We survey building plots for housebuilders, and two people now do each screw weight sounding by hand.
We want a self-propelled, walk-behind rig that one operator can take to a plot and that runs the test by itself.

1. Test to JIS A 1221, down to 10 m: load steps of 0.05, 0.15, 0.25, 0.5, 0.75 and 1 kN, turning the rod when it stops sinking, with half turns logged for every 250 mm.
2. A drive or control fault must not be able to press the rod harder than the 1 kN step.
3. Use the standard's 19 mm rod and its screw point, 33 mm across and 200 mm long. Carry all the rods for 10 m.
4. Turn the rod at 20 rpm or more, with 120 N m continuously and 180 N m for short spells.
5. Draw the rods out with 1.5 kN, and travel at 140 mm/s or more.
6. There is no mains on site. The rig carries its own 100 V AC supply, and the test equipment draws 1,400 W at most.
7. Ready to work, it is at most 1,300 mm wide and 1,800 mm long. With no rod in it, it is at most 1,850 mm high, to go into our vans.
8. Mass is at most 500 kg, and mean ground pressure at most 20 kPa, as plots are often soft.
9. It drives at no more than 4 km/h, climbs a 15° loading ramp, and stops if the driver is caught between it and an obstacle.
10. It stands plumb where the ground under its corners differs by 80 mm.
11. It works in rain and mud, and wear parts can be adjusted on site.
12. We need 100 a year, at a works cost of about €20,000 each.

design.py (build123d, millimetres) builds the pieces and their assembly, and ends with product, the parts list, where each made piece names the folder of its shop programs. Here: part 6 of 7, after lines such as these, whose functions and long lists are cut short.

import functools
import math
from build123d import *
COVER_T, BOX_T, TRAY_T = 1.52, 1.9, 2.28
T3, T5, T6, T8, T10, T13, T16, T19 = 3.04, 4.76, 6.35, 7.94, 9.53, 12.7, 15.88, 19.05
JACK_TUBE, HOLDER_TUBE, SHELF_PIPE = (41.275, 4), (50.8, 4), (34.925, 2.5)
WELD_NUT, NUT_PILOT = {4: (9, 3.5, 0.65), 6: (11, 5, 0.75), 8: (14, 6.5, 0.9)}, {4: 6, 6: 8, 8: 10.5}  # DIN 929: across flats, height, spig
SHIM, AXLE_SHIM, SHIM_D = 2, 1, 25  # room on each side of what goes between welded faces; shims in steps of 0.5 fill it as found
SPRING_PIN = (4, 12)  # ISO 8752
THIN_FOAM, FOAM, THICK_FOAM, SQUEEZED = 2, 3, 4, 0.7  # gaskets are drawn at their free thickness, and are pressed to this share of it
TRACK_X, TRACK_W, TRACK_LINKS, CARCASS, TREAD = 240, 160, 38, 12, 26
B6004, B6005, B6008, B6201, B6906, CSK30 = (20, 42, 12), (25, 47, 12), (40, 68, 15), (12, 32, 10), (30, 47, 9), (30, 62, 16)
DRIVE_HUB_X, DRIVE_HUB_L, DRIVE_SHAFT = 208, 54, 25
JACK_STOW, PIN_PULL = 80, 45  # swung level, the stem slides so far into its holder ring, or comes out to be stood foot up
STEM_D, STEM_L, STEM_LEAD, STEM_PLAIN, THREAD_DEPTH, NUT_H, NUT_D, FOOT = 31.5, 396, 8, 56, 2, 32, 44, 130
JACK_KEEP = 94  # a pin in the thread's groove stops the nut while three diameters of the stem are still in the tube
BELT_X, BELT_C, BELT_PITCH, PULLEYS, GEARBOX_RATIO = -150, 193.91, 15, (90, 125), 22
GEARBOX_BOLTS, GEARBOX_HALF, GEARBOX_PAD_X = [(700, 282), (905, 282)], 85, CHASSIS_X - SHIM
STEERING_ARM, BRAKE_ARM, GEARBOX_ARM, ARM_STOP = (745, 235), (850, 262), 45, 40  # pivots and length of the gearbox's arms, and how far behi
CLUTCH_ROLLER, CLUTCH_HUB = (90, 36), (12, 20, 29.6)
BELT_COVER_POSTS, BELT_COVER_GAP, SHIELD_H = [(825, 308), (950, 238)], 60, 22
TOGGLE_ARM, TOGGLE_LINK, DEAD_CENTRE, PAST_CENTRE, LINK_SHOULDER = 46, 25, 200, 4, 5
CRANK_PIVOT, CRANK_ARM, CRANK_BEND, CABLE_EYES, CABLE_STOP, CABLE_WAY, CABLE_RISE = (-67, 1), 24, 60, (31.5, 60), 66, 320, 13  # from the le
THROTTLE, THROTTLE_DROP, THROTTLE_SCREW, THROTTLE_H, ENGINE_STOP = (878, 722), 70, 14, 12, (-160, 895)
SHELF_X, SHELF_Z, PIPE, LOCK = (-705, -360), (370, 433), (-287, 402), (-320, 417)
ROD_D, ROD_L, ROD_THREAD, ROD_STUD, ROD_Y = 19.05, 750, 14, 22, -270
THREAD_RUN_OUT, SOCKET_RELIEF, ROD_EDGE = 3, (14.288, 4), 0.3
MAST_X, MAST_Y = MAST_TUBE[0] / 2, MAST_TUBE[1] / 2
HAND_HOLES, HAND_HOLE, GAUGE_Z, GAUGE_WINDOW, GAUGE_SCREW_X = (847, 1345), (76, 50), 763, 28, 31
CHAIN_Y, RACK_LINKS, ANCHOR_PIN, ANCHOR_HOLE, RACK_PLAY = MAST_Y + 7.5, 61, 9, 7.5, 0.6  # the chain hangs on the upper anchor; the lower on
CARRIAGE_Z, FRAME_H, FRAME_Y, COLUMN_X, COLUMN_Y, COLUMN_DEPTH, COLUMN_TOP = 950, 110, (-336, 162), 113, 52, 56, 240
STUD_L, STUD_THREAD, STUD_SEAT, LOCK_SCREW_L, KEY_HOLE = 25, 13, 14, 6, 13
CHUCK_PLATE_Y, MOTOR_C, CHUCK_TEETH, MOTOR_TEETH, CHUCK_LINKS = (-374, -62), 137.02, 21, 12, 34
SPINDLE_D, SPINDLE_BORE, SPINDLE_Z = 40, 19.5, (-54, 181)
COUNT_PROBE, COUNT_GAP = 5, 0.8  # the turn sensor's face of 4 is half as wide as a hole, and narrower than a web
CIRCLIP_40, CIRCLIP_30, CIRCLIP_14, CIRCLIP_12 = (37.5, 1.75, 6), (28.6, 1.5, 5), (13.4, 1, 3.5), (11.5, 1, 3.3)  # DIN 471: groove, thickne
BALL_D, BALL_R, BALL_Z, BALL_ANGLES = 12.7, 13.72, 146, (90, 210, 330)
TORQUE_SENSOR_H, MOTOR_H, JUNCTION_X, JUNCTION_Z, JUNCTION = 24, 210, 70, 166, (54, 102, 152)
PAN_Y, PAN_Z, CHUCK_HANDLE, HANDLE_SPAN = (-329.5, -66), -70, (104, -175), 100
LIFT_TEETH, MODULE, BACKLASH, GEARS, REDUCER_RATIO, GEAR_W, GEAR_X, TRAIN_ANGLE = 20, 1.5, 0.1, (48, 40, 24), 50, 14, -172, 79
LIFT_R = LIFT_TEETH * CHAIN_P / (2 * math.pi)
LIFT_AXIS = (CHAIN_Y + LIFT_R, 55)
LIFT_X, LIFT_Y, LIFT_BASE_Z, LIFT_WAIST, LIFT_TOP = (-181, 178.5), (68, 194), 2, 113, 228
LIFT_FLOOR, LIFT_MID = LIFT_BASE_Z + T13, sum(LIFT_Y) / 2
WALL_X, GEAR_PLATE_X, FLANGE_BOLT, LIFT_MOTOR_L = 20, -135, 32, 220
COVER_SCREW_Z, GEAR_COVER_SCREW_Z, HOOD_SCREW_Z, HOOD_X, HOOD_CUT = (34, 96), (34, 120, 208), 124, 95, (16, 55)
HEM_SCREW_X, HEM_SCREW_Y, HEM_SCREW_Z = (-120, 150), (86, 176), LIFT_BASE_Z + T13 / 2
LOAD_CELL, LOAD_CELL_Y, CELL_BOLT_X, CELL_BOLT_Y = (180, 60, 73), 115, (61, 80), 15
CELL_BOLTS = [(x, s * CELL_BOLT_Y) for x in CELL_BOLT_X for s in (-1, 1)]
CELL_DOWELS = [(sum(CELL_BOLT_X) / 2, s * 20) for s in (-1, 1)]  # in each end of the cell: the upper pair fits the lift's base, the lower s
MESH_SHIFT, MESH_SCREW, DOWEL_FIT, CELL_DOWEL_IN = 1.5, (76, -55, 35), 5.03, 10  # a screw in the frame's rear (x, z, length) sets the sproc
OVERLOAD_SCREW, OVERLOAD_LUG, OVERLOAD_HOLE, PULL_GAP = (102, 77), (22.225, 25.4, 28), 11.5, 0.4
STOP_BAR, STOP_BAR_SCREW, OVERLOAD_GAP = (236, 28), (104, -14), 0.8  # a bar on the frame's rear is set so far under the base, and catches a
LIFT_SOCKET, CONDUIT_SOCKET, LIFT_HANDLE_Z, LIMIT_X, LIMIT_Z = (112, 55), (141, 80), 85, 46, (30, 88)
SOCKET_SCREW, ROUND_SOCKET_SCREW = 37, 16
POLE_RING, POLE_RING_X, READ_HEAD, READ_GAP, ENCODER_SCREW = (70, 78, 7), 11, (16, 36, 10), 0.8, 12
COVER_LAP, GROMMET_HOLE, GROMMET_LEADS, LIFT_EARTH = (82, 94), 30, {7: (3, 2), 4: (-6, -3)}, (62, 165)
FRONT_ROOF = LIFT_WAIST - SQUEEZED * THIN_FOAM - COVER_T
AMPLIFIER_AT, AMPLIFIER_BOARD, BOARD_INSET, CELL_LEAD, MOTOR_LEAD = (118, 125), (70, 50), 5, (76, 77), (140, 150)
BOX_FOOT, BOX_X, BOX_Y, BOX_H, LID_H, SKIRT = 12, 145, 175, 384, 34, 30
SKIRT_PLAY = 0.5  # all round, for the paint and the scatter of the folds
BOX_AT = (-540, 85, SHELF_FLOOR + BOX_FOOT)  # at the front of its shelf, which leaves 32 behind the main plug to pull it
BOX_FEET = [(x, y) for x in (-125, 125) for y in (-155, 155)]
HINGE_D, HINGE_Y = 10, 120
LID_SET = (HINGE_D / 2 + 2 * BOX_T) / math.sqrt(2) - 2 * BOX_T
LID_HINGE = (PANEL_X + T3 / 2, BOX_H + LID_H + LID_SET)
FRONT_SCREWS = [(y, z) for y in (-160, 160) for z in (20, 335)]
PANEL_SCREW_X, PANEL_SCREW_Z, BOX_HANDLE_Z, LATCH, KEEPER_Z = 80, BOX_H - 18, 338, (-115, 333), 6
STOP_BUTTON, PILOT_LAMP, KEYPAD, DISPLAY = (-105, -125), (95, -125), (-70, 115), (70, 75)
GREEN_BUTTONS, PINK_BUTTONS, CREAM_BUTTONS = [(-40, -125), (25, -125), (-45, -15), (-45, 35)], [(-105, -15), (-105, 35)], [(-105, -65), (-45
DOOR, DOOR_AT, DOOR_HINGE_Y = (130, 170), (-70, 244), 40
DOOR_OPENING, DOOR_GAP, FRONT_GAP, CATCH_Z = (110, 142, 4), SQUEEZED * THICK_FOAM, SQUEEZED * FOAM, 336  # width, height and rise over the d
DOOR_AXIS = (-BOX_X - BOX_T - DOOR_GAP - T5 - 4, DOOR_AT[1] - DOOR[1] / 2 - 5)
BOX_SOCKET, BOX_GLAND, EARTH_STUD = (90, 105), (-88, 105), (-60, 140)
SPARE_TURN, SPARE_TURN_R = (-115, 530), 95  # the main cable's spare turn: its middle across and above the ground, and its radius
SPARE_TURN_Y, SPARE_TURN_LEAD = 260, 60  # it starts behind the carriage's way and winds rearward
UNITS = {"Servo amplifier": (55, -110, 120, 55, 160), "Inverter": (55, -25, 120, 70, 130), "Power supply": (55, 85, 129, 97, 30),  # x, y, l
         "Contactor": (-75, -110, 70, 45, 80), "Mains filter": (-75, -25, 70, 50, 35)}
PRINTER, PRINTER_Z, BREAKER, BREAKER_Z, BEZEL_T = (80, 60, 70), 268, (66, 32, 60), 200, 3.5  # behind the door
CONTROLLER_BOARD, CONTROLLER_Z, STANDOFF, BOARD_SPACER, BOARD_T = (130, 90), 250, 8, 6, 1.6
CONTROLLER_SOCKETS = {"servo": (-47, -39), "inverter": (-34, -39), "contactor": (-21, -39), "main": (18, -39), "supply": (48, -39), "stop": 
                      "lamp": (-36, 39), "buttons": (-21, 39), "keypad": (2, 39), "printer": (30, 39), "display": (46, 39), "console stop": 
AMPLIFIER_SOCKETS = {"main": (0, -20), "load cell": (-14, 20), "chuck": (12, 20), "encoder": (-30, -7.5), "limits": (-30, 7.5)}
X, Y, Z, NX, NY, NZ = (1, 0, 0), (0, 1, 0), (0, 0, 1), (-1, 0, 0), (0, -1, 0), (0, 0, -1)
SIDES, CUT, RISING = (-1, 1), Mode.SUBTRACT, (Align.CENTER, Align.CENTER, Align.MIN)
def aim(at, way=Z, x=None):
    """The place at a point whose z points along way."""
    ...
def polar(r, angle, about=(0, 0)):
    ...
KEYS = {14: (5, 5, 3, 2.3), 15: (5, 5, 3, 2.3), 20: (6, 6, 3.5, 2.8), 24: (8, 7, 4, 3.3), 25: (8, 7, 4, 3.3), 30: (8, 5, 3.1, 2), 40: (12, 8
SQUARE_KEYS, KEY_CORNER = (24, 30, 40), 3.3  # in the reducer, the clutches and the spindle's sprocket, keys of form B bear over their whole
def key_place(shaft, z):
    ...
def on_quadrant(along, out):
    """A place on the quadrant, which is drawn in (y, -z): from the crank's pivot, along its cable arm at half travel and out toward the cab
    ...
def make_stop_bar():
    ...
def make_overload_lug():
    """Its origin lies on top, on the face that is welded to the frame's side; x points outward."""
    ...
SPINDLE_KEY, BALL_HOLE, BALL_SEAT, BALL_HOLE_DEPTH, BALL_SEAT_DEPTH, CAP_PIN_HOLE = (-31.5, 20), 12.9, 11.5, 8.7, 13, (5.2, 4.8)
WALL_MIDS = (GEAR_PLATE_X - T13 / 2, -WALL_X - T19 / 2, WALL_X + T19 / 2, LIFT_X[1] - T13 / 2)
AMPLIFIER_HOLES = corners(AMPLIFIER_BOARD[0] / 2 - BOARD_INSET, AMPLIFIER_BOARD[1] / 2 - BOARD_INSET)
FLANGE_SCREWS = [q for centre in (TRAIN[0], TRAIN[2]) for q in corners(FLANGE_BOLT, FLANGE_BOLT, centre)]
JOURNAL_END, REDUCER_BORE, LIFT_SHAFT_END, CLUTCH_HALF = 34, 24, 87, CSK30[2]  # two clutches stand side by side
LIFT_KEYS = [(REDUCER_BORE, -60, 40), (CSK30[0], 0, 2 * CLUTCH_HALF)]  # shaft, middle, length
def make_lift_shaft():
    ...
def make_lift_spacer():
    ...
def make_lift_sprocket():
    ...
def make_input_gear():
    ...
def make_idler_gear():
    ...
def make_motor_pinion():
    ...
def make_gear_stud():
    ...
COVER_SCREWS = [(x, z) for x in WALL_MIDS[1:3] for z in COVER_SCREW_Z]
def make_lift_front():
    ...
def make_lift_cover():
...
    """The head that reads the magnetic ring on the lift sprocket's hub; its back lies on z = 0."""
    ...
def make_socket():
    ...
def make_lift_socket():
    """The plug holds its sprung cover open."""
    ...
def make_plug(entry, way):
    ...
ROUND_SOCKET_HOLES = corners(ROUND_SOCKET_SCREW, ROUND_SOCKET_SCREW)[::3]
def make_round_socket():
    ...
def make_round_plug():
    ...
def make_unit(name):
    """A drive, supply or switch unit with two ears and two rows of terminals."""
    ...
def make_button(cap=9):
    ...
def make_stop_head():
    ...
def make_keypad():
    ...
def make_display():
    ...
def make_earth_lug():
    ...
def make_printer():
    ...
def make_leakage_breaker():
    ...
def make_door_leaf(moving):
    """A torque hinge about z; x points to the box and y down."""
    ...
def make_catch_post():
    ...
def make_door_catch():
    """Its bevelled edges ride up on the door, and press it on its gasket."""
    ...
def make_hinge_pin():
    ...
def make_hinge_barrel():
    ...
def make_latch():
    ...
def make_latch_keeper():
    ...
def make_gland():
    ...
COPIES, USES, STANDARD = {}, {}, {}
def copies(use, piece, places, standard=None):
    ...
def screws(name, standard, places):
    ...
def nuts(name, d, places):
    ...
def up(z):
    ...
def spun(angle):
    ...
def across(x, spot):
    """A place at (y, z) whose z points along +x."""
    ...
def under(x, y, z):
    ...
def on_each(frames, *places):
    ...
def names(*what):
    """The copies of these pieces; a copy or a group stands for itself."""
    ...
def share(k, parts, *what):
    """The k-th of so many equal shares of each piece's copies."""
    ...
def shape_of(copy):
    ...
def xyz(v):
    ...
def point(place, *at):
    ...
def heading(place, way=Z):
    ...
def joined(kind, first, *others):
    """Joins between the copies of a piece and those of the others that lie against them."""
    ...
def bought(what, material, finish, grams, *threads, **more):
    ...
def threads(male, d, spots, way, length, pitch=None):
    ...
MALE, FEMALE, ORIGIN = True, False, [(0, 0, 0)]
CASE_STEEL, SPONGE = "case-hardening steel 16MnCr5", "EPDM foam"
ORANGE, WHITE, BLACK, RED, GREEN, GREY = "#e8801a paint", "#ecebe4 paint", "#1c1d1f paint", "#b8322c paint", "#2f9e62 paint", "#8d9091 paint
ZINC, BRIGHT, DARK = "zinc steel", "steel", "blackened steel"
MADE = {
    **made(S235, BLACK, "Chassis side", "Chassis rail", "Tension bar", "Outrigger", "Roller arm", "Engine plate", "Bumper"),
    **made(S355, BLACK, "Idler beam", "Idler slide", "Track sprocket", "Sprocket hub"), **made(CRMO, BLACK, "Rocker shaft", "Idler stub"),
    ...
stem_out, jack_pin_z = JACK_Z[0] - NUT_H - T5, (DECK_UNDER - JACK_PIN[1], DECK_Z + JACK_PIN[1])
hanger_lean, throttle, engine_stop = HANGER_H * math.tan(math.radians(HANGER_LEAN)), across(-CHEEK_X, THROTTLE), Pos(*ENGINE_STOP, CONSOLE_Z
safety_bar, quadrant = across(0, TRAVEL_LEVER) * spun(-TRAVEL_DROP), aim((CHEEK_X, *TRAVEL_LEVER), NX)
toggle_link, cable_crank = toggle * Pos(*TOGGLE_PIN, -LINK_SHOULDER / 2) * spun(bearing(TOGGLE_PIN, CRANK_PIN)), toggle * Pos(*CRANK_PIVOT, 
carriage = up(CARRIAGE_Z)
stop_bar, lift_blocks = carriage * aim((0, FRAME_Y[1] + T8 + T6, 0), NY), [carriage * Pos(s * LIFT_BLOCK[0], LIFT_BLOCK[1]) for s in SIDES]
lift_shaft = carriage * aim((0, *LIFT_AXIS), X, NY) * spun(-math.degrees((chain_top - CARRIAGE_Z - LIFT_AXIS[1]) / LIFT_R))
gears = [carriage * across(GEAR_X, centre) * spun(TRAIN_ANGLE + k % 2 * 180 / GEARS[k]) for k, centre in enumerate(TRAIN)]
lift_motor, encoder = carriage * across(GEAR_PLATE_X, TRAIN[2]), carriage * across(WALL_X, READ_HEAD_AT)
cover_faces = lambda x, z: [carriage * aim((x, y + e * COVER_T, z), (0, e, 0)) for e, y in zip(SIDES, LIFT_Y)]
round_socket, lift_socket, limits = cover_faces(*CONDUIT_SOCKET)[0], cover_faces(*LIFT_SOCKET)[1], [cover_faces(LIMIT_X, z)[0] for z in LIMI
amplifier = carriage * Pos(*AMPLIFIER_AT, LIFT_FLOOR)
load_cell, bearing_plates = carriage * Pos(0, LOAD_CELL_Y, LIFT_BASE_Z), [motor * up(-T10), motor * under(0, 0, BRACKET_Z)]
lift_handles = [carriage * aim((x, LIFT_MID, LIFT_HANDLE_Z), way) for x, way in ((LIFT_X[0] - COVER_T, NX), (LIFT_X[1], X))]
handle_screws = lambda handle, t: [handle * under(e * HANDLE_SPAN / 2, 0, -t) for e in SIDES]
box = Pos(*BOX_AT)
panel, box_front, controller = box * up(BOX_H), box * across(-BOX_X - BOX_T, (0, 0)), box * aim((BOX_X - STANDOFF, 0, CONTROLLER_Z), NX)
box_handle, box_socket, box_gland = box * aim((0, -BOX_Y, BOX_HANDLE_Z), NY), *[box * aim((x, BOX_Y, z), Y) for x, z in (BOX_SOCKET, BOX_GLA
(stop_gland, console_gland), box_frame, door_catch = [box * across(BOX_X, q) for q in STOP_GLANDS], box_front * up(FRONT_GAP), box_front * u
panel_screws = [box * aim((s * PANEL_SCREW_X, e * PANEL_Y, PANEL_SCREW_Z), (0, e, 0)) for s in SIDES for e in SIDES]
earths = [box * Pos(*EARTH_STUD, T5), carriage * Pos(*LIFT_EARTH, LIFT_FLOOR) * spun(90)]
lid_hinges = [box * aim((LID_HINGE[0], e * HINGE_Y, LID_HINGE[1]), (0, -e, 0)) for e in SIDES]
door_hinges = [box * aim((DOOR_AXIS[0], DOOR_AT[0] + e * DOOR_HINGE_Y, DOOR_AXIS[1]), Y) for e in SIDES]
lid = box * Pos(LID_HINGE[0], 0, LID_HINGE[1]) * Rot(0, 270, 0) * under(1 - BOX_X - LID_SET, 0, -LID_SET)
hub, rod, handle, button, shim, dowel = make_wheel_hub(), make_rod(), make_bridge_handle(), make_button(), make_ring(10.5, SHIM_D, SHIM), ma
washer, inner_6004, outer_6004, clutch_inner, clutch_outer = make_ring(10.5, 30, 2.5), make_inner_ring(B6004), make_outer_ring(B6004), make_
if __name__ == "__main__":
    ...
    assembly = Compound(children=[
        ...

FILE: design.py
        *copies("Lift shaft", make_lift_shaft(), [lift_shaft]),  # Lift shaft
        *copies("Lift bearing inner", make_inner_ring(B6005), [lift_shaft * aim((0, 0, e * WALL_X), (0, 0, e)) for e in SIDES], "BEARING 6005"),  # Lift bearing inner
        *copies("Lift bearing outer", make_outer_ring(B6005), [lift_shaft * aim((0, 0, e * WALL_X), (0, 0, e)) for e in SIDES], "BEARING 6005"),  # Lift bearing outer
        *copies("Lift spacer", make_lift_spacer(), [lift_shaft * up(CLUTCH_HALF)]),  # Lift spacer
        *copies("Lift sprocket", make_lift_sprocket(), [lift_shaft]),  # Lift sprocket
        *copies("Lift clutch inner", clutch_inner, [lift_shaft * up(z) for z in (-CLUTCH_HALF, 0)]),  # Lift clutch inner
        *copies("Lift clutch outer", clutch_outer, [lift_shaft * up(z) for z in (-CLUTCH_HALF, 0)]),  # Lift clutch outer
        *copies("Lift clutch key", make_key(*LIFT_KEYS[1][::2]), [lift_shaft * key_place(*LIFT_KEYS[1][:2])]),  # Lift clutch key
        *copies("Reducer key", make_key(*LIFT_KEYS[0][::2]), [lift_shaft * key_place(*LIFT_KEYS[0][:2])]),  # Reducer key
        *copies("Reducer", make_reducer(), [carriage * across(GEAR_PLATE_X, LIFT_AXIS)]),  # Reducer
        *copies("Reducer output", make_reducer_output(), [lift_shaft]),  # Reducer output
        *copies("Reducer input", make_reducer_input(), gears[:1]),  # Reducer input
        *screws("Reducer screw", "ISO4762 M6x25", [carriage * aim((GEAR_PLATE_X - T13, *q), NX) for q in FLANGE_SCREWS[:4]]),  # Flange screw
        *copies("Input gear", make_input_gear(), gears[:1]),  # Input gear
        *copies("Idler gear", make_idler_gear(), gears[1:2]),  # Idler gear
        *copies("Motor pinion", make_motor_pinion(), gears[2:]),  # Motor pinion
        *copies("Gear key", make_key(*GEAR_KEY[::2]), on_each(gears[::2], key_place(*GEAR_KEY[:2]))),  # Gear key
        *copies("Gear circlip", make_circlip(CIRCLIP_14), on_each(gears[::2], under(0, 0, -0.05))),  # Gear circlip
        *copies("Gear stud", make_gear_stud(), gears[1:2]),  # Gear stud
        *copies("Stud bearing inner", make_inner_ring(B6201), gears[1:2], "BEARING 6201"),  # Stud bearing inner
        *copies("Stud bearing outer", make_outer_ring(B6201), gears[1:2], "BEARING 6201"),  # Stud bearing outer
        *copies("Stud circlip", make_circlip(CIRCLIP_12), [gears[1] * under(0, 0, -0.05)]),  # Stud circlip
        *copies("Lift motor", make_lift_motor(), [lift_motor]),  # Lift motor
        *copies("Lift rotor", make_lift_rotor(), gears[2:]),  # Lift rotor
        *copies("Lift brake", make_lift_brake(), [lift_motor * up(LIFT_MOTOR_L)]),  # Lift brake
        *copies("Motor encoder", make_motor_encoder(), [lift_motor * up(LIFT_MOTOR_L + BRAKE_L)]),  # Motor encoder
        *screws("Lift motor screw", "ISO4762 M6x25", [carriage * aim((GEAR_PLATE_X - T13, *q), NX) for q in FLANGE_SCREWS[4:]]),  # Flange screw
        *copies("Depth encoder", make_depth_encoder(), [encoder]),  # Depth encoder
        *copies("Encoder hub", make_ring(*POLE_RING), [lift_shaft * up(POLE_RING_X)]),  # Encoder hub
        *screws("Encoder screw", "ISO4762 M3x25", [encoder * Pos(0, e * ENCODER_SCREW, T19) for e in SIDES]),  # Encoder screw
        *copies("Load cell", make_load_cell(), [load_cell]),  # Load cell
        *screws("Cell screw", "ISO4762 M8x50", [load_cell * under(-x, y, -CELL_GRIP) for x, y in CELL_BOLTS]),  # Cell screw
        *screws("Cell bolt", "ISO4762 M8x30", [load_cell * under(x, y, -LOAD_CELL[2] - T13) for x, y in CELL_BOLTS]),  # Cell bolt
        *copies("Cell dowel", dowel, [load_cell * Pos(-x, y, -CELL_DOWEL_IN) for x, y in CELL_DOWELS] + [load_cell * under(x, y, CELL_DOWEL_IN - LOAD_CELL[2]) for x, y in CELL_DOWELS], "ISO2338 5x20"),  # Dowel
        *screws("Mesh screw", f"ISO4026 M8x{MESH_SCREW[2]}", [carriage * aim((MESH_SCREW[0], LOAD_CELL_Y + LOAD_CELL[1] / 2 + MESH_SCREW[2], MESH_SCREW[1]), Y)]),  # Mesh screw
        *nuts("Mesh nut", 8, [carriage * aim((MESH_SCREW[0], FRAME_Y[1] + T8, MESH_SCREW[1]), Y)]),  # Hexagon nut
        *copies("Overload lug", make_overload_lug(), [carriage * aim((s * COLUMN_X, OVERLOAD_SCREW[1], 0), Z, (s, 0, 0)) for s in SIDES]),  # Overload lug
        *copies("Overload screw", make_overload_screw(), [carriage * under(s * OVERLOAD_SCREW[0], OVERLOAD_SCREW[1], -OVERLOAD_LUG[1] - PULL_GAP) for s in SIDES]),  # Overload screw
        *copies("Stop bar", make_stop_bar(), [stop_bar]),  # Stop bar
        *screws("Stop bar screw", "ISO4762 M6x16", [stop_bar * under(s * STOP_BAR_SCREW[0], STOP_BAR_SCREW[1], 0) for s in SIDES]),  # Guard screw
        *copies("Amplifier board", make_amplifier_board(), [amplifier * up(BOARD_SPACER)]),  # Amplifier board
        *copies("Board spacer", make_ring(3.2, 6, BOARD_SPACER), [amplifier * Pos(x, y) for x, y in AMPLIFIER_HOLES]),  # Board spacer
        *screws("Amplifier screw", "ISO7045 M3x16", [amplifier * Pos(x, y, BOARD_SPACER + BOARD_T) for x, y in AMPLIFIER_HOLES]),  # Amplifier screw
        *copies("Lift front", make_lift_front(), [carriage]),  # Lift front
        *copies("Lap gasket", make_lap_gasket(), [carriage * up(FRONT_ROOF + COVER_T)]),  # Lap gasket
        *copies("Lift cover", make_lift_cover(), [carriage]),  # Lift cover
        *copies("Grommet", make_grommet(), [carriage * Pos(*MOTOR_LEAD, LIFT_WAIST)]),  # Grommet
        *screws("Lift cover screw", "ISO7380 M4x8", [at for spot in COVER_SCREWS for at in cover_faces(*spot)] + [cover_faces(x, HEM_SCREW_Z)[1] for x in HEM_SCREW_X]),  # Cover screw
        *copies("Gear cover", make_gear_cover(), [carriage * across(LIFT_X[0] - COVER_T, (0, 0))]),  # Gear cover
        *screws("Gear cover screw", "ISO7380 M4x8", [at for z in GEAR_COVER_SCREW_Z for at in cover_faces(WALL_MIDS[0], z)] + [carriage * aim((LIFT_X[0] - COVER_T, y, HEM_SCREW_Z), NX) for y in HEM_SCREW_Y]),  # Cover screw
        *copies("Vent hood", make_vent_hood(), [carriage * aim((LIFT_X[1] + 2 * COVER_T, 0, 0), NX, NY)]),  # Vent hood
        *screws("Hood screw", "ISO7380 M4x8", cover_faces(WALL_MIDS[3], HOOD_SCREW_Z)),  # Cover screw
        *copies("Stop pad", make_stop_pad(), [carriage * Pos(0, LIFT_Y[0] + 7, FRONT_ROOF + COVER_T)]),  # Stop pad
        *copies("Lift handle", handle, lift_handles),  # Lift handle
        *screws("Cover handle screw", "ISO4762 M6x10", handle_screws(lift_handles[0], COVER_T)),  # Handle screw
        *screws("Plate handle screw", "ISO4762 M6x20", handle_screws(lift_handles[1], T13)),  # Plate handle screw
        *copies("Limit switch", make_proximity_switch(8), [carriage * aim((LIMIT_X, MAST_Y + T6 + PROBE_GAP + PROBE_L, z), NY) for z in LIMIT_Z]),  # Limit switch
        *copies("Limit switch nut", make_nut(8, 4), on_each(limits, spun(30), under(0, 0, -COVER_T) * spun(30)), "ISO4035 M8x1"),  # Limit switch nut
        *copies("Round socket", make_round_socket(), [round_socket]),  # Round socket
        *copies("Round plug", make_round_plug(), [round_socket]),  # Round plug
        *copies("Lift socket", make_lift_socket(), [lift_socket]),  # Lift socket
        *copies("Lift plug", make_plug((0, 0, 42), Z), [lift_socket]),  # Lift plug
        *screws("Lift socket screw", "ISO7045 M4x6", [round_socket * under(x, y, -COVER_T) for x, y in ROUND_SOCKET_HOLES] + [lift_socket * under(e * SOCKET_SCREW, 0, -COVER_T) for e in SIDES]),  # Socket screw
        *copies("Box wall", make_box_wall(), [box]),  # Box wall
        *copies("Box flange", make_box_flange(), [box_frame * Pos(y, 0, BOX_T) for y, _ in FRONT_SCREWS[::2]]),  # Box flange
        *copies("Box rail", make_box_rail(), [box_frame * Pos(0, z, BOX_T) for z in (BOX_RAIL_H / 2, BOX_WALL_H - BOX_RAIL_H / 2)]),  # Box rail
        *copies("Box floor", make_box_floor(), [box]),  # Box floor
        *copies("Box nut", make_weld_nut(4), [box_frame * Pos(y, z, 2 * BOX_T) for y, z in FRONT_SCREWS] + on_each(panel_screws, under(0, 0, -2 * BOX_T - SKIRT_PLAY))),  # Box nut
        *copies("Box foot", make_buffer(24, BOX_FOOT, 4, 6), [box * under(x, y, 0) for x, y in BOX_FEET]),  # Box foot
        *copies("Printer plate", make_printer_plate(), [box_frame * Pos(0, DOOR_AT[1], 2 * BOX_T)]),  # Printer plate
        *copies("Printer", make_printer(), [box_frame * Pos(DOOR_AT[0], PRINTER_Z, 2 * BOX_T)]),  # Printer
        *copies("Leakage breaker", make_leakage_breaker(), [box_frame * Pos(DOOR_AT[0], BREAKER_Z, 2 * BOX_T)]),  # Leakage breaker
        *screws("Bezel screw", "ISO7045 M3x5", [box_frame * Pos(y, z, 3 * BOX_T) for y, z in BEZEL_SCREWS]),  # Bezel screw
        *copies("Box front", make_box_front(), [box_front]),  # Box front
        *copies("Front gasket", make_gasket(2 * FRONT_SCREWS[-1][0] - 8, FRONT_H - 2, 8, FOAM), [box_front * Pos(0, FRONT_H / 2, BOX_T)]),  # Front gasket
        *screws("Front screw", "ISO7380 M4x10", [box_front * under(y, z, 0) for y, z in FRONT_SCREWS]),  # Front screw
        *copies("Door gasket", make_gasket(DOOR_OPENING[0] + 12, DOOR_OPENING[1] + 12, 6, THICK_FOAM), [box_front * under(DOOR_AT[0], DOOR_AT[1] + DOOR_OPENING[2], 0)]),  # Door gasket
        *copies("Catch post", make_catch_post(), [door_catch]),  # Catch post
        *copies("Door catch", make_door_catch(), [door_catch]),  # Door catch
        *copies("Printer door", make_printer_door(), [box_front * Pos(*DOOR_AT, -DOOR_GAP - T5)]),  # Printer door
        *copies("Door hinge", make_door_leaf(False), door_hinges),  # Door hinge
        *copies("Door leaf", make_door_leaf(True), door_hinges),  # Door leaf
        *screws("Door hinge screw", "ISO7045 M3x12", [box_front * Pos(y, DOOR_AXIS[1] - HINGE_SCREW_Z, BOX_T) for y in HINGE_SCREW_Y]),  # Door hinge screw
        *screws("Door screw", "ISO7045 M3x8", [box_front * Pos(y, DOOR_AXIS[1] + HINGE_SCREW_Z, -DOOR_GAP) for y in HINGE_SCREW_Y]),  # Door screw
        *copies("Box panel", make_box_panel(), [panel * under(0, 0, 0)]),  # Box panel
        *copies("Panel gasket", make_gasket(2 * BOX_X, 2 * BOX_Y, 10, FOAM), [panel * under(0, 0, -BOX_T)]),  # Panel gasket
        *screws("Panel screw", "ISO7380 M4x8", panel_screws),  # Panel screw
        *copies("Stop button", button, [panel * Pos(*STOP_BUTTON), engine_stop]),  # Stop button
        *copies("Stop head", make_stop_head(), [panel * Pos(*STOP_BUTTON), engine_stop]),  # Stop head
        *copies("Pilot lamp", make_button(3), [panel * Pos(*PILOT_LAMP)]),  # Pilot lamp
        *copies("Green button", button, [panel * Pos(x, y) for x, y in GREEN_BUTTONS]),  # Green button
        *copies("Pink button", button, [panel * Pos(x, y) for x, y in PINK_BUTTONS]),  # Pink button
        *copies("Cream button", button, [panel * Pos(x, y) for x, y in CREAM_BUTTONS]),  # Cream button
        *copies("Button nut", make_nut(22, 6), [panel * under(x, y, -BOX_T) for x, y in BUTTONS] + [engine_stop * under(0, 0, -T3)]),  # Button nut
        *copies("Keypad", make_keypad(), [panel * Pos(*KEYPAD)]),  # Keypad
        *copies("Display", make_display(), [panel * Pos(*DISPLAY, -BOX_T)]),  # Display
        *copies("Display pane", make_display_pane(), [panel * Pos(*DISPLAY)]),  # Display pane
        *screws("Display screw", "ISO7045 M3x12", [panel * Pos(x, y, T3) for x, y in DISPLAY_SCREWS]),  # Display screw
        *copies("Hinge post", make_hinge_post(), [box * aim((LID_HINGE[0], e * HINGE_Y, LID_HINGE[1]), (-e, 0, 0), (0, -e, 0)) for e in SIDES]),  # Hinge post
        *copies("Hinge pin", make_hinge_pin(), lid_hinges),  # Hinge pin
        *copies("Hinge barrel", make_hinge_barrel(), lid_hinges),  # Hinge barrel
        *copies("Box lid", make_box_lid(), [lid]),  # Box lid
        *copies("Lid bumper", make_round([(0, -6), (5, -6), (6, 0), (0, 0)]), [box * aim((BOX_X, e * HINGE_Y, 150), NX) for e in SIDES], "FOOT 12x6"),  # Lid bumper
        *copies("Latch", make_latch(), [box * aim((LATCH[0], -BOX_Y, LATCH[1]), NY)]),  # Latch
        *copies("Latch keeper", make_latch_keeper(), [lid * aim((LATCH[0] - 2, BOX_Y - 2, LID_H - KEEPER_Z), Y)]),  # Latch keeper
        *screws("Latch screw", "ISO7045 M4x6", [box * aim((x, BOX_T - BOX_Y, z), Y) for x, z in LATCH_SCREWS] + [door_catch * under(0, 0, -BOX_T)]),  # Latch screw
        *copies("Box handle", handle, [box_handle]),  # Box handle
        *screws("Box handle screw", "ISO4762 M6x10", handle_screws(box_handle, BOX_T)),  # Handle screw
        *copies("Box socket", make_socket(), [box_socket]),  # Box socket
        *copies("Box plug", make_plug((32, 0, 27), X), [box_socket]),  # Box plug
        *screws("Box socket screw", "ISO7045 M4x6", [box_socket * under(e * SOCKET_SCREW, 0, -BOX_T) for e in SIDES]),  # Socket screw
        *copies("Gland", make_gland(), [box_gland, stop_gland, console_gland], "GLAND M16"),  # Gland
        *copies("Gland nut", make_nut(16, 4), on_each([box_gland, stop_gland, console_gland], under(0, 0, -BOX_T))),  # Gland nut
        *copies("Controller board", make_controller_board(), [controller]),  # Controller board

        *copies("Standoff", make_ring(3, 4.2, STANDOFF), [box * aim((BOX_X, y, z), NX) for y, z in CONTROLLER_HOLES], "STANDOFF M3x8"),  # Standoff
        *screws("Controller screw", "ISO7045 M3x8", [box * aim((BOX_X - STANDOFF - BOARD_T, y, z), NX) for y, z in CONTROLLER_HOLES]),  # Controller screw
        *copies("Servo amplifier", make_unit("Servo amplifier"), [box * Pos(*UNITS["Servo amplifier"][:2], T5)]),  # Servo amplifier
        *copies("Inverter", make_unit("Inverter"), [box * Pos(*UNITS["Inverter"][:2], T5)]),  # Inverter
        *copies("Power supply", make_unit("Power supply"), [box * Pos(*UNITS["Power supply"][:2], T5)]),  # Power supply
        *copies("Contactor", make_unit("Contactor"), [box * Pos(*UNITS["Contactor"][:2], T5)]),  # Contactor
        *copies("Mains filter", make_unit("Mains filter"), [box * Pos(*UNITS["Mains filter"][:2], T5)]),  # Mains filter
        *screws("Unit screw", "ISO7045 M4x6", [box * Pos(x, y, T5 + 2) for x, y in UNIT_SCREWS]),  # Unit screw
        *copies("Earth lock washer", make_ring(4.3, 8, 0.5), earths),  # Earth lock washer
        *copies("Earth lug", make_earth_lug(), on_each(earths, up(0.5))),  # Earth lug
        *screws("Earth screw", "ISO7045 M4x6", on_each(earths, up(1.3))),  # Earth screw
    ])

    # ---- Bought units that are drawn in several pieces
    ENGINE, GEARBOX = "four-stroke petrol motor 163 cc, 3.6 kW, keyed shaft 20", f"crawler gearbox: forward {GEARBOX_RATIO}:1, low 44:1, neutral, reverse 44:1, steering clutches, spring-applied brake"
    SERVO, REDUCER = "AC servo motor 200 V 600 W, 3000 rpm, with 24 V spring brake and encoder", f"planetary reducer size 80, {REDUCER_RATIO}:1, 170 N m rated, 340 N m peak, hollow output {REDUCER_BORE}"
    GEARMOTOR, GENSET = "geared induction motor 3 x 200 V 400 W, 40:1, with junction box", "inverter generator 100 V AC 1.6 kVA"
    FOLLOWER, CLUTCH = "sealed eccentric cam follower 32, throw 0.6, stud 12 h7 with M12x1.5 x 13", "sprag one-way clutch CSK30 P, 138 N m"
    LEVER, QUADRANT, HAMMER = "steering clutch lever for 25.4 bar", "throttle lever with friction quadrant", "club hammer 1.1 kg"
    IDLER_PULLEY, CATCH = "flat idler pulley 90 x 36 on sealed bearings, with M10 stud", "quarter-turn button catch with friction washer, tapped M4"
    STOP, TORQUE_HINGE, WELD_HINGE = "emergency stop button 22 mm, latching, 2 NC and 1 NO, 24 V 3 A", "torque hinge 24 x 38, 0.2 N m", "weld-on bullet hinge 10 x 64"
    key = lambda shaft, length: bought(f"parallel key DIN 6885 {'AB'[shaft in SQUARE_KEYS]} {KEYS[shaft][0]} x {KEYS[shaft][1]} x {length}", "steel", BRIGHT, round(KEYS[shaft][0] * KEYS[shaft][1] * length / 135, 1))
    push_button = lambda colour: bought("push button 22 mm, 24 V 3 A", "plastic", colour, 45, threads(MALE, 22, ORIGIN, NZ, 14, 1.5))
    flange_threads = threads(FEMALE, 6, [(*q, 0) for q in FLANGE_HOLES], Z, 14)
    socket_threads = threads(FEMALE, 4, [(s * SOCKET_SCREW, 0, 0) for s in SIDES], Z, 6)
    shoulder_screw = lambda d, length, grams: bought(f"shoulder screw {d} x {length}, M{SHOULDER_SCREWS[d][0]}, 12.9", "alloy steel", DARK, grams, threads(MALE, SHOULDER_SCREWS[d][0], ORIGIN, NZ, SHOULDER_SCREWS[d][1]))
    foam_tape = lambda width, t, grams: bought(f"self-adhesive closed-cell EPDM foam tape {width} x {t}", SPONGE, "black rubber", grams)
    sealed = lambda piece, number, *grams, kind="2RS": {f"{piece} {ring}": bought(f"deep groove ball bearing {number} {kind}", "bearing steel", BRIGHT, g) for ring, g in zip(("inner", "outer"), grams)}
    earth_set = ("Earth lock washer", "Earth lug", "Earth screw")
    each = lambda entry, *pieces: dict.fromkeys(pieces, entry)

    sides, corner_names, whole = list(enumerate(("left", "right"))), list(enumerate(("front left", "front right", "rear left", "rear right"))), Location()
    spare_rods = [[copy] for copy in names("Ramp rod", "Trough rod")]
    arm_names = ("left steering arm", "right steering arm", "brake arm")
    arm_throws = (8, 8, 26)
    bowden = lambda *ways: {"d": 5, "finish": "black plastic", "through": sum(ways, [])}
    from_lever = lambda r: (on("cable crank", cable_crank * spun(-CRANK_BEND), ((r, 0, -T6 / 2 - 2.5), NY))
                            + on("frame", quadrant, ((*on_quadrant(r, CABLE_STOP + 3 * T3), CABLE_RISE), (*polar(1, -CABLE_WAY), 0))))
    to_arm = lambda k, s, y, z: (on("frame", whole, ((s * (GEARBOX_HALF + 4), 985 + 10 * (k // 2), 330), NZ), ((s * (GEARBOX_HALF + 4), 925, z - GEARBOX_ARM), NY), ((s * (GEARBOX_HALF + 4), y + ARM_STOP + 6, z - GEARBOX_ARM), NY))
                                 + on(arm_names[k], whole, ((s * (GEARBOX_HALF + 4), y, z - GEARBOX_ARM), NY)))
    LIFT_RATIO, JACK_TRAVEL = math.degrees(1 / LIFT_R), 280
    nut_range = [(z - stem_out) * 360 / STEM_LEAD for z in (STEM_PLAIN, STEM_L - JACK_KEEP - NUT_H)]
    unloaded = {"front right nut": -360 * JACK_STOW / STEM_LEAD, "front right jack": -2 * STEM_LEAD}
    sleeve_set = names("Release sleeve", "Sleeve flange", "Sleeve bush", "Sleeve pin")
    balls_at = lambda r: {ball: xyz(Vector(heading(shape_of(ball).location)) * (r - BALL_R)) for ball in names("Ball")}
    on = lambda body, place, *way_points: [[body, point(place, *at), heading(place, way)] for at, way in way_points]
    lead = lambda d, body, place, *way_points, finish="black rubber": {"d": d, "finish": finish, "through": on(body, place, *way_points)}
    spare_turn = on("frame", Plane.XZ.offset(-SPARE_TURN_Y).location,
                    *[((*polar(SPARE_TURN_R, 180 + a, SPARE_TURN), -SPARE_TURN_LEAD * a / 360), (*polar(1, 270 + a), -0.1)) for a in range(0, 360, 60)])
    terminal = lambda name, x=0, y=0: (UNITS[name][0] + x, UNITS[name][1] + y, T5 + UNITS[name][4])
    behind_door = lambda unit, z, y=0: (BOX_T - BOX_X + unit[2], DOOR_AT[0] + y, z)
    on_lug = lambda body, k, way: on(body, earths[k], ((0, -14, 2.7), way))
    earth_wire = lambda *ways: {"d": 3, "finish": "#7fb52a plastic", "through": sum(ways, [])}
    on_controller = lambda name, shift=0: (BOX_X - STANDOFF - BOARD_T, CONTROLLER_SOCKETS[name][0] + shift, CONTROLLER_Z + CONTROLLER_SOCKETS[name][1])
    on_amplifier = lambda name: (AMPLIFIER_AT[0] + AMPLIFIER_SOCKETS[name][0], AMPLIFIER_AT[1] - AMPLIFIER_SOCKETS[name][1], LIFT_FLOOR + BOARD_SPACER + BOARD_T)
    lid_x, on_shelf_pipe = LID_HINGE[0] + LID_SET + LID_H, lambda y: (PIPE[0] - BOX_AT[0], y, PIPE[1] + SHELF_PIPE[0] / 2 - BOX_AT[2])
    in_box_socket = lambda x, z=0: (BOX_SOCKET[0] + x, BOX_Y - 16, BOX_SOCKET[1] + z)
    in_lift_socket = lambda x, z=0: (LIFT_SOCKET[0] + x, LIFT_Y[1] + COVER_T - 16, LIFT_SOCKET[1] + z)
    in_round_socket = lambda x, z: (CONDUIT_SOCKET[0] + x, LIFT_Y[0] - COVER_T + 14, CONDUIT_SOCKET[1] + z)
    in_grommet = lambda d: (MOTOR_LEAD[0] + GROMMET_LEADS[d][0], MOTOR_LEAD[1] + GROMMET_LEADS[d][1], LIFT_WAIST + COVER_T)

    product = {
        "name": "Automatic screw weight sounding rig on a tracked carrier",
        "yearly": 100,
        "pieces": {
            **MADE, **STANDARD,
            **each(bought("large or penny washer ISO7093 M10, 30 x 2.5, zinc steel", "steel", ZINC, 12), "End washer", "Sprocket washer"),
            "Shim": bought(f"pack of shim washers 10.5 x {SHIM_D} x 0.5, {SHIM} thick as drawn", "steel", ZINC, 6.3),
            "Axle shim": bought(f"pack of shim washers 10.5 x {SHIM_D} x 0.5, {AXLE_SHIM} thick as drawn", "steel", ZINC, 3.2),
            "Spring pin": bought(f"slotted spring pin ISO 8752 {SPRING_PIN[0]} x {SPRING_PIN[1]}, heavy duty", "spring steel", DARK, 0.7),
            "Rocker bush": bought("flanged bronze bush 25.4 x 31.75 x 25", "bronze", "bronze", 75),
            **sealed("Idler bearing", 6004, 25, 44, kind="2RS C3"), **sealed("Roller bearing", 6004, 25, 44, kind="2RS C3"),
            "Wheel seal": bought("shaft seal 25 x 42 x 7, with dust lip", "rubber NBR", "black rubber", 10),
            "Sprocket key": key(*DRIVE_KEY[::2]), "Gearbox key": key(INPUT_SHAFT, PULLEY_KEY), "Engine key": key(ENGINE_SHAFT, PULLEY_KEY), "Spindle key": key(SPINDLE_D, SPINDLE_KEY[1]),
            "Chuck clutch key": key(*CLUTCH_KEY[::2]), "Lift clutch key": key(*LIFT_KEYS[1][::2]), "Reducer key": key(*LIFT_KEYS[0][::2]), "Gear key": key(*GEAR_KEY[::2]),
            "Track": bought(f"endless corded rubber track {TRACK_W} x 60 x {TRACK_LINKS}", "rubber", "#25272a rubber", 9500),
            "Gearbox": bought(GEARBOX, "cast aluminium", BLACK, 7500, *[threads(FEMALE, 10, [(*q, s * GEARBOX_PAD_X) for q in GEARBOX_BOLTS], (0, 0, -s), 25) for s in SIDES]),
            "Gearbox output": bought(GEARBOX, "steel", BRIGHT, 2400, threads(FEMALE, 10, [(0, 0, DRIVE_HUB_L - 0.5)], NZ, 23.5)),
            **{name: bought(GEARBOX, "steel", BRIGHT, grams) for name, grams in (("Gearbox input", 200), ("First layshaft", 1100), ("Second layshaft", 1450), ("Gearbox arm", 35))},
            "Gear lever": bought(GEARBOX, "steel", DARK, 230),
            "Roller stud": bought(IDLER_PULLEY, "steel", BRIGHT, 125, threads(MALE, 10, ORIGIN, NZ, T6)), "Clutch roller": bought(IDLER_PULLEY, "steel", ZINC, 340),
            "Clutch pivot": shoulder_screw(CLUTCH_HUB[0], 30, 53), "Bar pivot": shoulder_screw(10, 10, 21), "Quadrant screw": shoulder_screw(8, LINK_SHOULDER, 9),
            "Travel lever": bought("lever handle 70 long, with M8 stud", "steel and plastic", "#e8641a plastic", 55, threads(MALE, 8, ORIGIN, NZ, 8)),
            "Cable spring": bought("cable-end extension spring 16 x 2, 13 coils, 35 N preload, 4.5 N/mm", "spring steel", ZINC, 16),
            **{name: bought(f"V-belt pulley SPA {d}, two grooves, bore {shaft}", "cast iron", DARK, grams, threads(FEMALE, 6, [(0, -shaft / 2, PULLEY_SCREW_Z)], NY, 10))
               for name, d, shaft, grams in (("Engine pulley", PULLEYS[0], ENGINE_SHAFT, 1150), ("Gearbox pulley", PULLEYS[1], INPUT_SHAFT, 1750))},
            "V belt": bought("wrapped thin V-belt LA-29, 12.5 x 7 x 737, for clutching with a back idler", "rubber", "black rubber", 65, flexible=True),
            "Engine": bought(ENGINE, "cast aluminium", "aluminium", 10900), "Engine covers": bought(ENGINE, "pressed steel", BLACK, 2100),
            "Fuel tank": bought(ENGINE, "steel", WHITE, 900), "Engine shaft": bought(ENGINE, "forged steel", BRIGHT, 250),
            "Cover spacer": bought(f"hexagon spacer M6 x {BELT_COVER_GAP}, male and female", "steel", ZINC, 40, threads(MALE, 6, ORIGIN, NZ, 12), threads(FEMALE, 6, [(0, 0, BELT_COVER_GAP)], NZ, 14)),
            **{name: bought(f"hexagon weld nut DIN 929 M{m}", "mild steel", finish, grams, threads(FEMALE, m, [(0, 0, -WELD_NUT[m][2])], Z, sum(WELD_NUT[m][1:])))
               for name, m, finish, grams in (("Weld nut", 8, WHITE, 5), ("Holder nut", 8, WHITE, 5), ("Engine nut", 8, BLACK, 5), ("Spacer nut", 6, BLACK, 2.5), ("Box nut", 4, ORANGE, 1.2))},
            "Post insert": bought("weld-in threaded tube end M5 for tube 19 x 2", "mild steel", GREY, 18, threads(FEMALE, 5, ORIGIN, Z, 15)),
            "Wing screw": bought("wing screw DIN 316 M8x25", "steel", ZINC, 27, threads(MALE, 8, ORIGIN, NZ, 25)),
            "Jack bolt": shoulder_screw(10, 30, 33), "Pull pin": bought("ring pull pin with ball detent, 10 across, grip 30", "stainless steel", "stainless steel", 32.7),
            "Grip": bought("handlebar grip for 25.4 bar", "rubber", "black rubber", 50),
            "Lever bracket": bought(LEVER, "aluminium", BLACK, 50, threads(FEMALE, 5, [(LEVER_SCREW_X, -1, LEVER_PIVOT[2])], NY, 7)), "Steering lever": bought(LEVER, "aluminium", BLACK, 60),
            "Throttle quadrant": bought(QUADRANT, "steel", ZINC, 100, threads(FEMALE, 5, [(s * THROTTLE_SCREW, 0, 0) for s in SIDES], Z, THROTTLE_H)), "Throttle lever": bought(QUADRANT, "plastic", "black plastic", 13),
            "Generator": bought(GENSET, "plastic and steel", "#b3202c plastic", 20300), "Generator panel": bought(GENSET, "plastic", "black plastic", 200),
            "Mains plug": bought("angled mains plug 125 V 15 A with earth", "PVC", "black plastic", 40),
            "Generator strap": bought("rubber tie-down strap 24 x 2, 950 long", "rubber", "black rubber", 55, flexible=True),
            **{name: bought(f"split rubber edge trim 14, {length} long", "rubber", "black rubber", length // 9) for name, length in (("Throat trim", 134), ("Top trim", 270), ("Lip trim", 78))},
            "Hammer head": bought(HAMMER, "steel", DARK, 900, prop=True), "Hammer shaft": bought(HAMMER, "glass fibre", "#b3202c plastic", 170, prop=True),
            "Hammer grip": bought(HAMMER, "rubber", "black rubber", 55, prop=True),
            "Ring pin": bought("ring pin 6.35 x 185", "steel", ZINC, 70),
            "Stand knob": bought("star knob screw M8x75", "steel and plastic", "#e0b71e plastic", 55, threads(MALE, 8, ORIGIN, NZ, 75)),
            "Chuck knob": bought("star knob screw M8x50", "steel and plastic", "black plastic", 45, threads(MALE, 8, ORIGIN, NZ, 50)),
            "Rack chain": bought(f"roller chain 10B-1, simplex, {RACK_LINKS} pitches, used as a rack", "steel", DARK, 920),
            "Chuck chain": bought(f"roller chain 10B-1, simplex, {CHUCK_LINKS} pitches", "steel", BRIGHT, 510),
            "Plumb gauge": bought("plumb level with round window", "plastic", "black plastic", 60, threads(FEMALE, 5, [(s * GAUGE_SCREW_X, 0, 0) for s in SIDES], Z, 12)),
            "Follower stud": bought(FOLLOWER, "bearing steel", BRIGHT, 45, threads(MALE, 12, [(0, 0, STUD_THREAD - STUD_L)], NZ, STUD_THREAD, 1.5)), "Follower roller": bought(FOLLOWER, "bearing steel", BRIGHT, 55),
            "Follower lock screw": bought("hollow lock screw M12x1.5 x 6", "steel", DARK, 3, threads(MALE, 12, ORIGIN, Z, LOCK_SCREW_L, 1.5)),
            "Overload screw": bought(f"flanged socket screw M8 x {OVERLOAD_SCREW_L}, 10.9, self-locking by a nylon patch", "alloy steel", ZINC, 25, threads(MALE, 8, ORIGIN, NZ, OVERLOAD_SCREW_L)),
            "Grommet": bought("membrane grommet for a hole of 30, IP67, pierced for two leads", "rubber EPDM", "black rubber", 4),
            "Buffer": bought("rubber buffer 30 x 20, M8 stud", "rubber", "black rubber", 28, threads(MALE, 8, ORIGIN, NZ, 10)),
            "Box foot": bought("rubber foot 24 x 12, M4 stud", "rubber", "black rubber", 9, threads(MALE, 4, ORIGIN, NZ, 6)),
            "Stop pad": bought("self-adhesive rubber pad 30 x 10 x 3", "rubber", "black rubber", 1),
            **sealed("Spindle bearing", 6008, 70, 120), **sealed("Bracket bearing", 6906, 18, 30),
            "Sleeve bush": bought("plain bronze bush 38 x 45 x 30", "bronze", "bronze", 120),
            "Motor circlip": bought("external circlip DIN 471 30 x 1.5", "spring steel", DARK, 3.3, flexible=True),
            "Spindle circlip": bought("external circlip DIN 471 40 x 1.75", "spring steel", DARK, 6, flexible=True),
            "Cap ring": bought("spring band clip 49 x 3.6 x 0.8", "spring steel", DARK, 3.5, flexible=True),
            "Gear circlip": bought("external circlip DIN 471 14 x 1", "spring steel", DARK, 0.7, flexible=True),
            "Stud circlip": bought("external circlip DIN 471 12 x 1", "spring steel", DARK, 0.5, flexible=True),
            "Shaft seal": bought("shaft seal 40 x 68 x 8", "rubber NBR", "black rubber", 25), "Collar seal": bought("shaft seal 45 x 68 x 8", "rubber NBR", "black rubber", 23),
            "Screw point": bought("screw point JIS A 1221, 200 x 33", "hardened steel", DARK, 390, threads(MALE, ROD_THREAD, [(0, 0, THREAD_RUN_OUT)], Z, ROD_STUD - THREAD_RUN_OUT)),
            **each(bought(CLUTCH, "bearing steel", BRIGHT, 85), "Chuck clutch inner", "Lift clutch inner"),
            **each(bought(CLUTCH, "bearing steel", BRIGHT, 135), "Chuck clutch outer", "Lift clutch outer"),
            "Torque sensor": bought("strain gauge reaction torque sensor 200 N m, 2 mV/V", "steel", BRIGHT, 2300, threads(FEMALE, 8, [(*q, T8) for q in MOTOR_BOLTS], Z, TORQUE_SENSOR_H)),
            "Chuck motor": bought(GEARMOTOR, "cast aluminium and steel", "#3b3a38 paint", 9000), "Chuck motor shaft": bought(GEARMOTOR, "steel", BRIGHT, 1060),
            "Fan cowl": bought(GEARMOTOR, "steel", GREY, 350), "Junction box": bought(GEARMOTOR, "cast aluminium", GREY, 380), "Junction lid": bought(GEARMOTOR, "cast aluminium", "#b9bcbb paint", 130),
            "Limit switch": bought("inductive proximity switch M8 x 30, range 2.5, 24 V PNP", "brass", "nickel", 12, threads(MALE, 8, ORIGIN, Z, PROBE_L, 1)),
            "Turn sensor": bought("inductive proximity switch M5 x 30, flush, range 1.5, 24 V PNP", "stainless steel", "nickel", 4, threads(MALE, COUNT_PROBE, ORIGIN, Z, PROBE_L, 0.5)),
            **each(bought("bridge handle 100, M6", "aluminium", BLACK, 60, threads(FEMALE, 6, [(s * HANDLE_SPAN / 2, 0, 0) for s in SIDES], Z, 12)), "Chuck handle", "Lift handle", "Box handle"),
            "Reducer": bought(REDUCER, "steel", DARK, 2800, flange_threads), "Reducer output": bought(REDUCER, "steel", BRIGHT, 490), "Reducer input": bought(REDUCER, "steel", BRIGHT, 140),
            "Lift motor": bought(SERVO, "aluminium and steel", "#a9acae paint", 3100, flange_threads), "Lift rotor": bought(SERVO, "steel", BRIGHT, 1500),
            "Lift brake": bought(SERVO, "steel", DARK, 700), "Motor encoder": bought(SERVO, "plastic", "black plastic", 90),
            "Depth encoder": bought("magnetic encoder read head, IP68, 24 V, tracks A and B, 1220 pulses a turn", "aluminium", BLACK, 18, threads(FEMALE, 3, [(0, s * ENCODER_SCREW, 0) for s in SIDES], NZ, READ_HEAD[2])),
            "Encoder hub": bought("magnetic pole ring 70 x 78 x 7, 122 poles", "steel", DARK, 45),
            "Load cell": bought("potted single-point load cell 6 kN, 2 mV/V, compensated for loads up to 300 off centre, with two dowel holes in each end", "aluminium", "aluminium", 1500,
                                threads(FEMALE, 8, [(*q, -LOAD_CELL[2]) for q in CELL_BOLTS], Z, 22)),
            "Lap gasket": foam_tape(12, THIN_FOAM, 1.2), "Panel gasket": foam_tape(10, FOAM, 6), "Front gasket": foam_tape(8, FOAM, 5), "Door gasket": foam_tape(6, THICK_FOAM, 2),
            "Board spacer": bought("spacer 3.2 x 6 x 6", "brass", "brass", 1),
            "Round socket": bought("circular panel socket, 12 poles, 250 V 10 A", "aluminium", GREY, 55, threads(FEMALE, 4, [(*q, 0) for q in ROUND_SOCKET_HOLES], Z, 6)),
            "Round plug": bought("circular keyed plug, 12 poles, 250 V 10 A", "aluminium", GREY, 80),
            "Lift socket": bought("rectangular panel socket with sprung cover, 40 poles, 250 V 10 A", "aluminium", GREY, 160, socket_threads),
            "Box socket": bought("rectangular panel socket, 40 poles, 250 V 10 A", "aluminium", GREY, 130, socket_threads),
            "Lift plug": bought("rectangular keyed plug, 40 poles, 250 V 10 A, top entry", "aluminium", GREY, 190),
            "Box plug": bought("rectangular keyed plug, 40 poles, 250 V 10 A, side entry", "aluminium", GREY, 190),
            "Printer": bought("panel printer with memory card slot, 24 V 1 A", "plastic", "dark grey plastic", 380, threads(FEMALE, 3, PRINTER_SCREWS, NZ, BEZEL_T)),
            "Door hinge": bought(TORQUE_HINGE, "zinc", BLACK, 20, threads(FEMALE, 3, [(0, HINGE_SCREW_Z, e * 7) for e in SIDES], X, 4 + T5 + DOOR_GAP)),
            "Door leaf": bought(TORQUE_HINGE, "zinc", BLACK, 11, threads(FEMALE, 3, [(0, -HINGE_SCREW_Z, e * 7) for e in SIDES], X, 4)),
            "Catch post": bought(CATCH, "zinc", BLACK, 8, threads(FEMALE, 4, ORIGIN, Z, 6)), "Door catch": bought(CATCH, "zinc", BLACK, 11),
            "Stop button": bought(STOP, "plastic", "black plastic", 55, threads(MALE, 22, ORIGIN, NZ, 14, 1.5)), "Stop head": bought(STOP, "plastic", "#c8242c plastic", 10),
            "Pilot lamp": bought("pilot lamp 22 mm, LED 24 V", "plastic", "white plastic", 25, threads(MALE, 22, ORIGIN, NZ, 14, 1.5)),
            "Green button": push_button("#b5ccb8 plastic"), "Pink button": push_button("#d9a3a8 plastic"), "Cream button": push_button("#e6dcb4 plastic"),
            "Button nut": bought("panel nut M22x1.5", "plastic", "black plastic", 3, threads(FEMALE, 22, ORIGIN, Z, 6, 1.5)),
            "Gland nut": bought("gland lock nut M16x1.5", "plastic", "black plastic", 2, threads(FEMALE, 16, ORIGIN, Z, 4, 1.5)),
            "Keypad": bought("self-adhesive membrane keypad 4 x 4", "polyester", "#2b3550 plastic", 25),
            "Display": bought("colour LCD 5.7 inch, serial, 24 V 0.3 A", "glass and steel", "#15181c plastic", 330, threads(FEMALE, 3, [(x - DISPLAY[0], y - DISPLAY[1], 0) for x, y in DISPLAY_SCREWS], NZ, 8)),
            "Hinge pin": bought(WELD_HINGE, "mild steel", ORANGE, 19), "Hinge barrel": bought(WELD_HINGE, "mild steel", ORANGE, 16),
            "Earth lug": bought("crimped ring terminal M4, 2.5 mm2", "copper", "tin", 1), "Earth lock washer": bought("toothed lock washer DIN 6798 M4", "spring steel", ZINC, 0.2),
            "Latch": bought("toggle latch 44 x 20", "steel", ZINC, 45, threads(FEMALE, 4, [(0, z - LATCH[1], 0) for _, z in LATCH_SCREWS], Z, 6)),
            "Latch keeper": bought("weld-on catch plate 16 for a toggle latch", "mild steel", ORANGE, 7),
            "Servo amplifier": bought("servo amplifier 100 V AC in, 3 x 200 V 600 W out, 8 A peak, with braking resistor", "aluminium and plastic", "dark grey plastic", 1400),
            "Inverter": bought("inverter 100 V AC in, 3 x 200 V 400 W out, 4 A peak", "aluminium and plastic", "dark grey plastic", 1300),
            "Power supply": bought("enclosed power supply 100 V AC to 24 V 4.5 A", "aluminium", "aluminium", 340),
            "Contactor": bought("contactor 20 A, coil 24 V", "plastic", "grey plastic", 380), "Mains filter": bought("mains filter 250 V 16 A", "steel", ZINC, 250),
            "Leakage breaker": bought("earth leakage circuit breaker and main switch 100 V 15 A 30 mA", "plastic", "dark grey plastic", 200, threads(FEMALE, 3, BREAKER_SCREWS, NZ, BEZEL_T)),
        },
        # The sprag clutches are drawn locked; they overrun when the carriage rests on the rod, or the point spins ahead of the motor
        # Depth is read from the lift's sprocket, and turns from the spindle's: both lie beyond their clutches, so an overrun is not counted
        "bodies": {
            "frame": [],
            **{f"{side} track": share(k, 2, "Gearbox output", "Track sprocket", "Sprocket hub", "Sprocket key", "Sprocket washer", "Sprocket bolt") for k, side in sides},
            **{f"{side} idler": share(k, 2, "Idler hub", "Idler wheel", "Idler bearing outer") + share(6 + k, 8, "Wheel seal") for k, side in sides},
            **{f"{side} rocker": share(k, 2, "Rocker tube", "Rocker plate", "Rocker bush")
               + [c for n in (3 * k, 3 * k + 1) for c in share(n, 6, "Roller axle", "Roller bearing inner", "Axle shim", "Axle bolt") + share(n, 7, "Axle spacer")] for k, side in sides},
            **{f"roller {k + 1}": share(k, 6, "Roller hub", "Roller wheel", "Roller bearing outer") + share(k, 8, "Wheel seal") for k in range(6)},
            **{f"{side} steering lever": share(k, 2, "Steering lever") for k, side in sides},
            "travel lever": names("Travel lever", "Safety bar", "Quadrant screw-1"), "toggle link": names("Toggle link"), "cable crank": names("Cable crank", "Quadrant screw-2"),
            "clutch arm": names("Clutch arm", "Clutch hub", "Roller stud", "Cable spring"), "clutch roller": names("Clutch roller"),
            **{arm: share(k, 3, "Gearbox arm") for k, arm in enumerate(arm_names)},
            "gear lever": names("Gear lever"), "throttle": names("Throttle lever"), "engine stop": ["Stop head-2"],
            "gearbox input": names("Gearbox input", "Gearbox pulley", "Gearbox key", "Pulley screw-2"),
            "first layshaft": names("First layshaft"), "second layshaft": names("Second layshaft"),
            "engine shaft": names("Engine shaft", "Engine pulley", "Engine key", "Pulley screw-1"),
            **{f"{corner} jack": share(k, 4, "Jack stem", "Jack foot", "Jack stop pin") for k, corner in corner_names},
            **{f"{corner} nut": share(k, 4, "Jack nut", "Nut handle") for k, corner in corner_names},
            **{f"{corner} tube": share(k, 4, "Jack tube", "Jack ear") for k, corner in corner_names},
            **{f"{corner} pin": share(k, 4, "Pull pin") for k, corner in corner_names},
            "rack": names("Rack post", "Post insert", "Rack frame", "Rack tray", "Tray screw"),
            "lift": names("Guide column", "Guide cap", "Follower block", "Follower stud", "Follower lock screw", "Guide pad", "Buffer", "Frame side", "Frame front", "Frame rear", "Frame shelf", "Frame ledge",
                          "Side weight", "Side weight screw", "Front block", "Front weight", "Front weight screw", "Weight handle", "Chuck plate", "Chuck housing", "Housing screw",
                          "Spindle bearing outer", "Shaft seal", "Collar seal", "Chuck chain", "Torque sensor", "Sensor screw", "Chuck motor", "Fan cowl", "Junction box", "Junction lid", "Chuck motor screw",
                          "Chain pan", "Pan screw", "Turn sensor", "Turn sensor nut", "Guard hoop", "Guard arm", "Guard bar", "Guard foot", "Guard screw", "Chuck handle", "Chuck handle screw",
                          "Clamp block", "Chuck knob", "Chuck bolt", "Lift base", "Gear plate", "Left bearing wall", "Right bearing wall", "End plate", "Wall screw", "Lift bearing outer",
                          "Reducer", "Reducer screw", "Gear stud", "Stud bearing inner", "Stud circlip", "Lift motor", "Lift brake", "Motor encoder", "Lift motor screw", "Depth encoder",
                          "Encoder screw", "Load cell", "Cell screw", "Cell bolt", "Amplifier board", "Board spacer", "Amplifier screw", "Lift cover", "Lift cover screw", "Gear cover",
                          "Gear cover screw", "Vent hood", "Hood screw", "Stop pad", "Lift handle", "Cover handle screw", "Plate handle screw", "Limit switch", "Limit switch nut",
                          "Round socket", "Round plug", "Lift socket", "Lift plug", "Lift socket screw", "Lift front", "Grommet", "Lap gasket", "Wall dowel",
                          "Follower nut", "Overload lug", "Overload screw", "Stop bar", "Stop bar screw", "Cell dowel", "Mesh screw", "Mesh nut", "Upper bearing plate", "Lower bearing plate", "Bracket cheek", "Bracket bolt",
                          "Bracket bearing outer") + share(1, 2, *earth_set),
            **{f"follower {k + 1}": share(k, 8, "Follower roller") for k in range(8)},
            "lift sprocket": names("Lift shaft", "Lift bearing inner", "Lift spacer", "Lift sprocket", "Lift clutch inner", "Lift clutch outer", "Lift clutch key", "Reducer key", "Reducer output", "Encoder hub"),
            "input gear": names("Reducer input", "Input gear", "Gear key-1", "Gear circlip-1"),
            "idler gear": names("Idler gear", "Stud bearing outer"),
            "lift rotor": names("Lift rotor", "Motor pinion", "Gear key-2", "Gear circlip-2"),
            "chuck": names("Spindle", "Spindle bearing inner", "Spindle circlip", "Spindle spacer", "Dust cap", "Sleeve spring", "Spindle cap", "Cap pin", "Cap ring", "Chuck sprocket", "Spindle key"),
            "chuck motor": names("Chuck motor shaft", "Motor sprocket", "Chuck clutch inner", "Chuck clutch outer", "Chuck clutch key", "Motor circlip", "Bracket bearing inner"),
            "sleeve": sleeve_set,
            **{f"ball {k + 1}": share(k, 3, "Ball") for k in range(3)},
            "rod": names("Rod", "Point rod", "Screw point"),
            **{f"spare rod {k + 1}": pieces for k, pieces in enumerate(spare_rods)},
            "lid": names("Box lid", "Hinge barrel", "Latch keeper"),
            "door": names("Printer door", "Door leaf", "Door screw"),
            "stop": ["Stop head-1"], "door catch": names("Door catch"),
        },
        # All screws and nuts but those turned by hand are also locked with medium-strength threadlocker
        "joins": sum([
            joined("weld", "Chassis side", "Chassis rail", "Outrigger", "Engine plate", "Bumper", "Spacer nut"), joined("weld", "Chassis rail", "Tension bar", "Rocker shaft"),
            joined("weld", "Outrigger", "Roller arm"), joined("weld", "Engine plate", "Engine nut"),
            joined("weld", "Idler beam", "Idler slide", "Idler stub"), joined("weld", "Rocker tube", "Rocker plate"), joined("weld", "Sprocket hub", "Track sprocket"),
            joined("press", "Idler hub", "Idler wheel", "Idler bearing outer", "Wheel seal"), joined("press", "Roller hub", "Roller wheel", "Roller bearing outer", "Wheel seal"), joined("press", "Rocker tube", "Rocker bush"),
            joined("weld", "Deck plate", "Deck rail", "Deck cross tube", "Deck beam", "Rear beam", "Nose tube", "Notch tube", "Weld nut", "Deck hoop", "Holder post", "Pipe end bracket", "Pipe bracket", "Jack lug"),
            joined("weld", "Deck rail", "Deck rail cap", "Deck cross tube", "Deck beam", "Rear beam", "Nose tube", "Corner pad", "Lifting eye", "Tie hook", "Jack lug"),
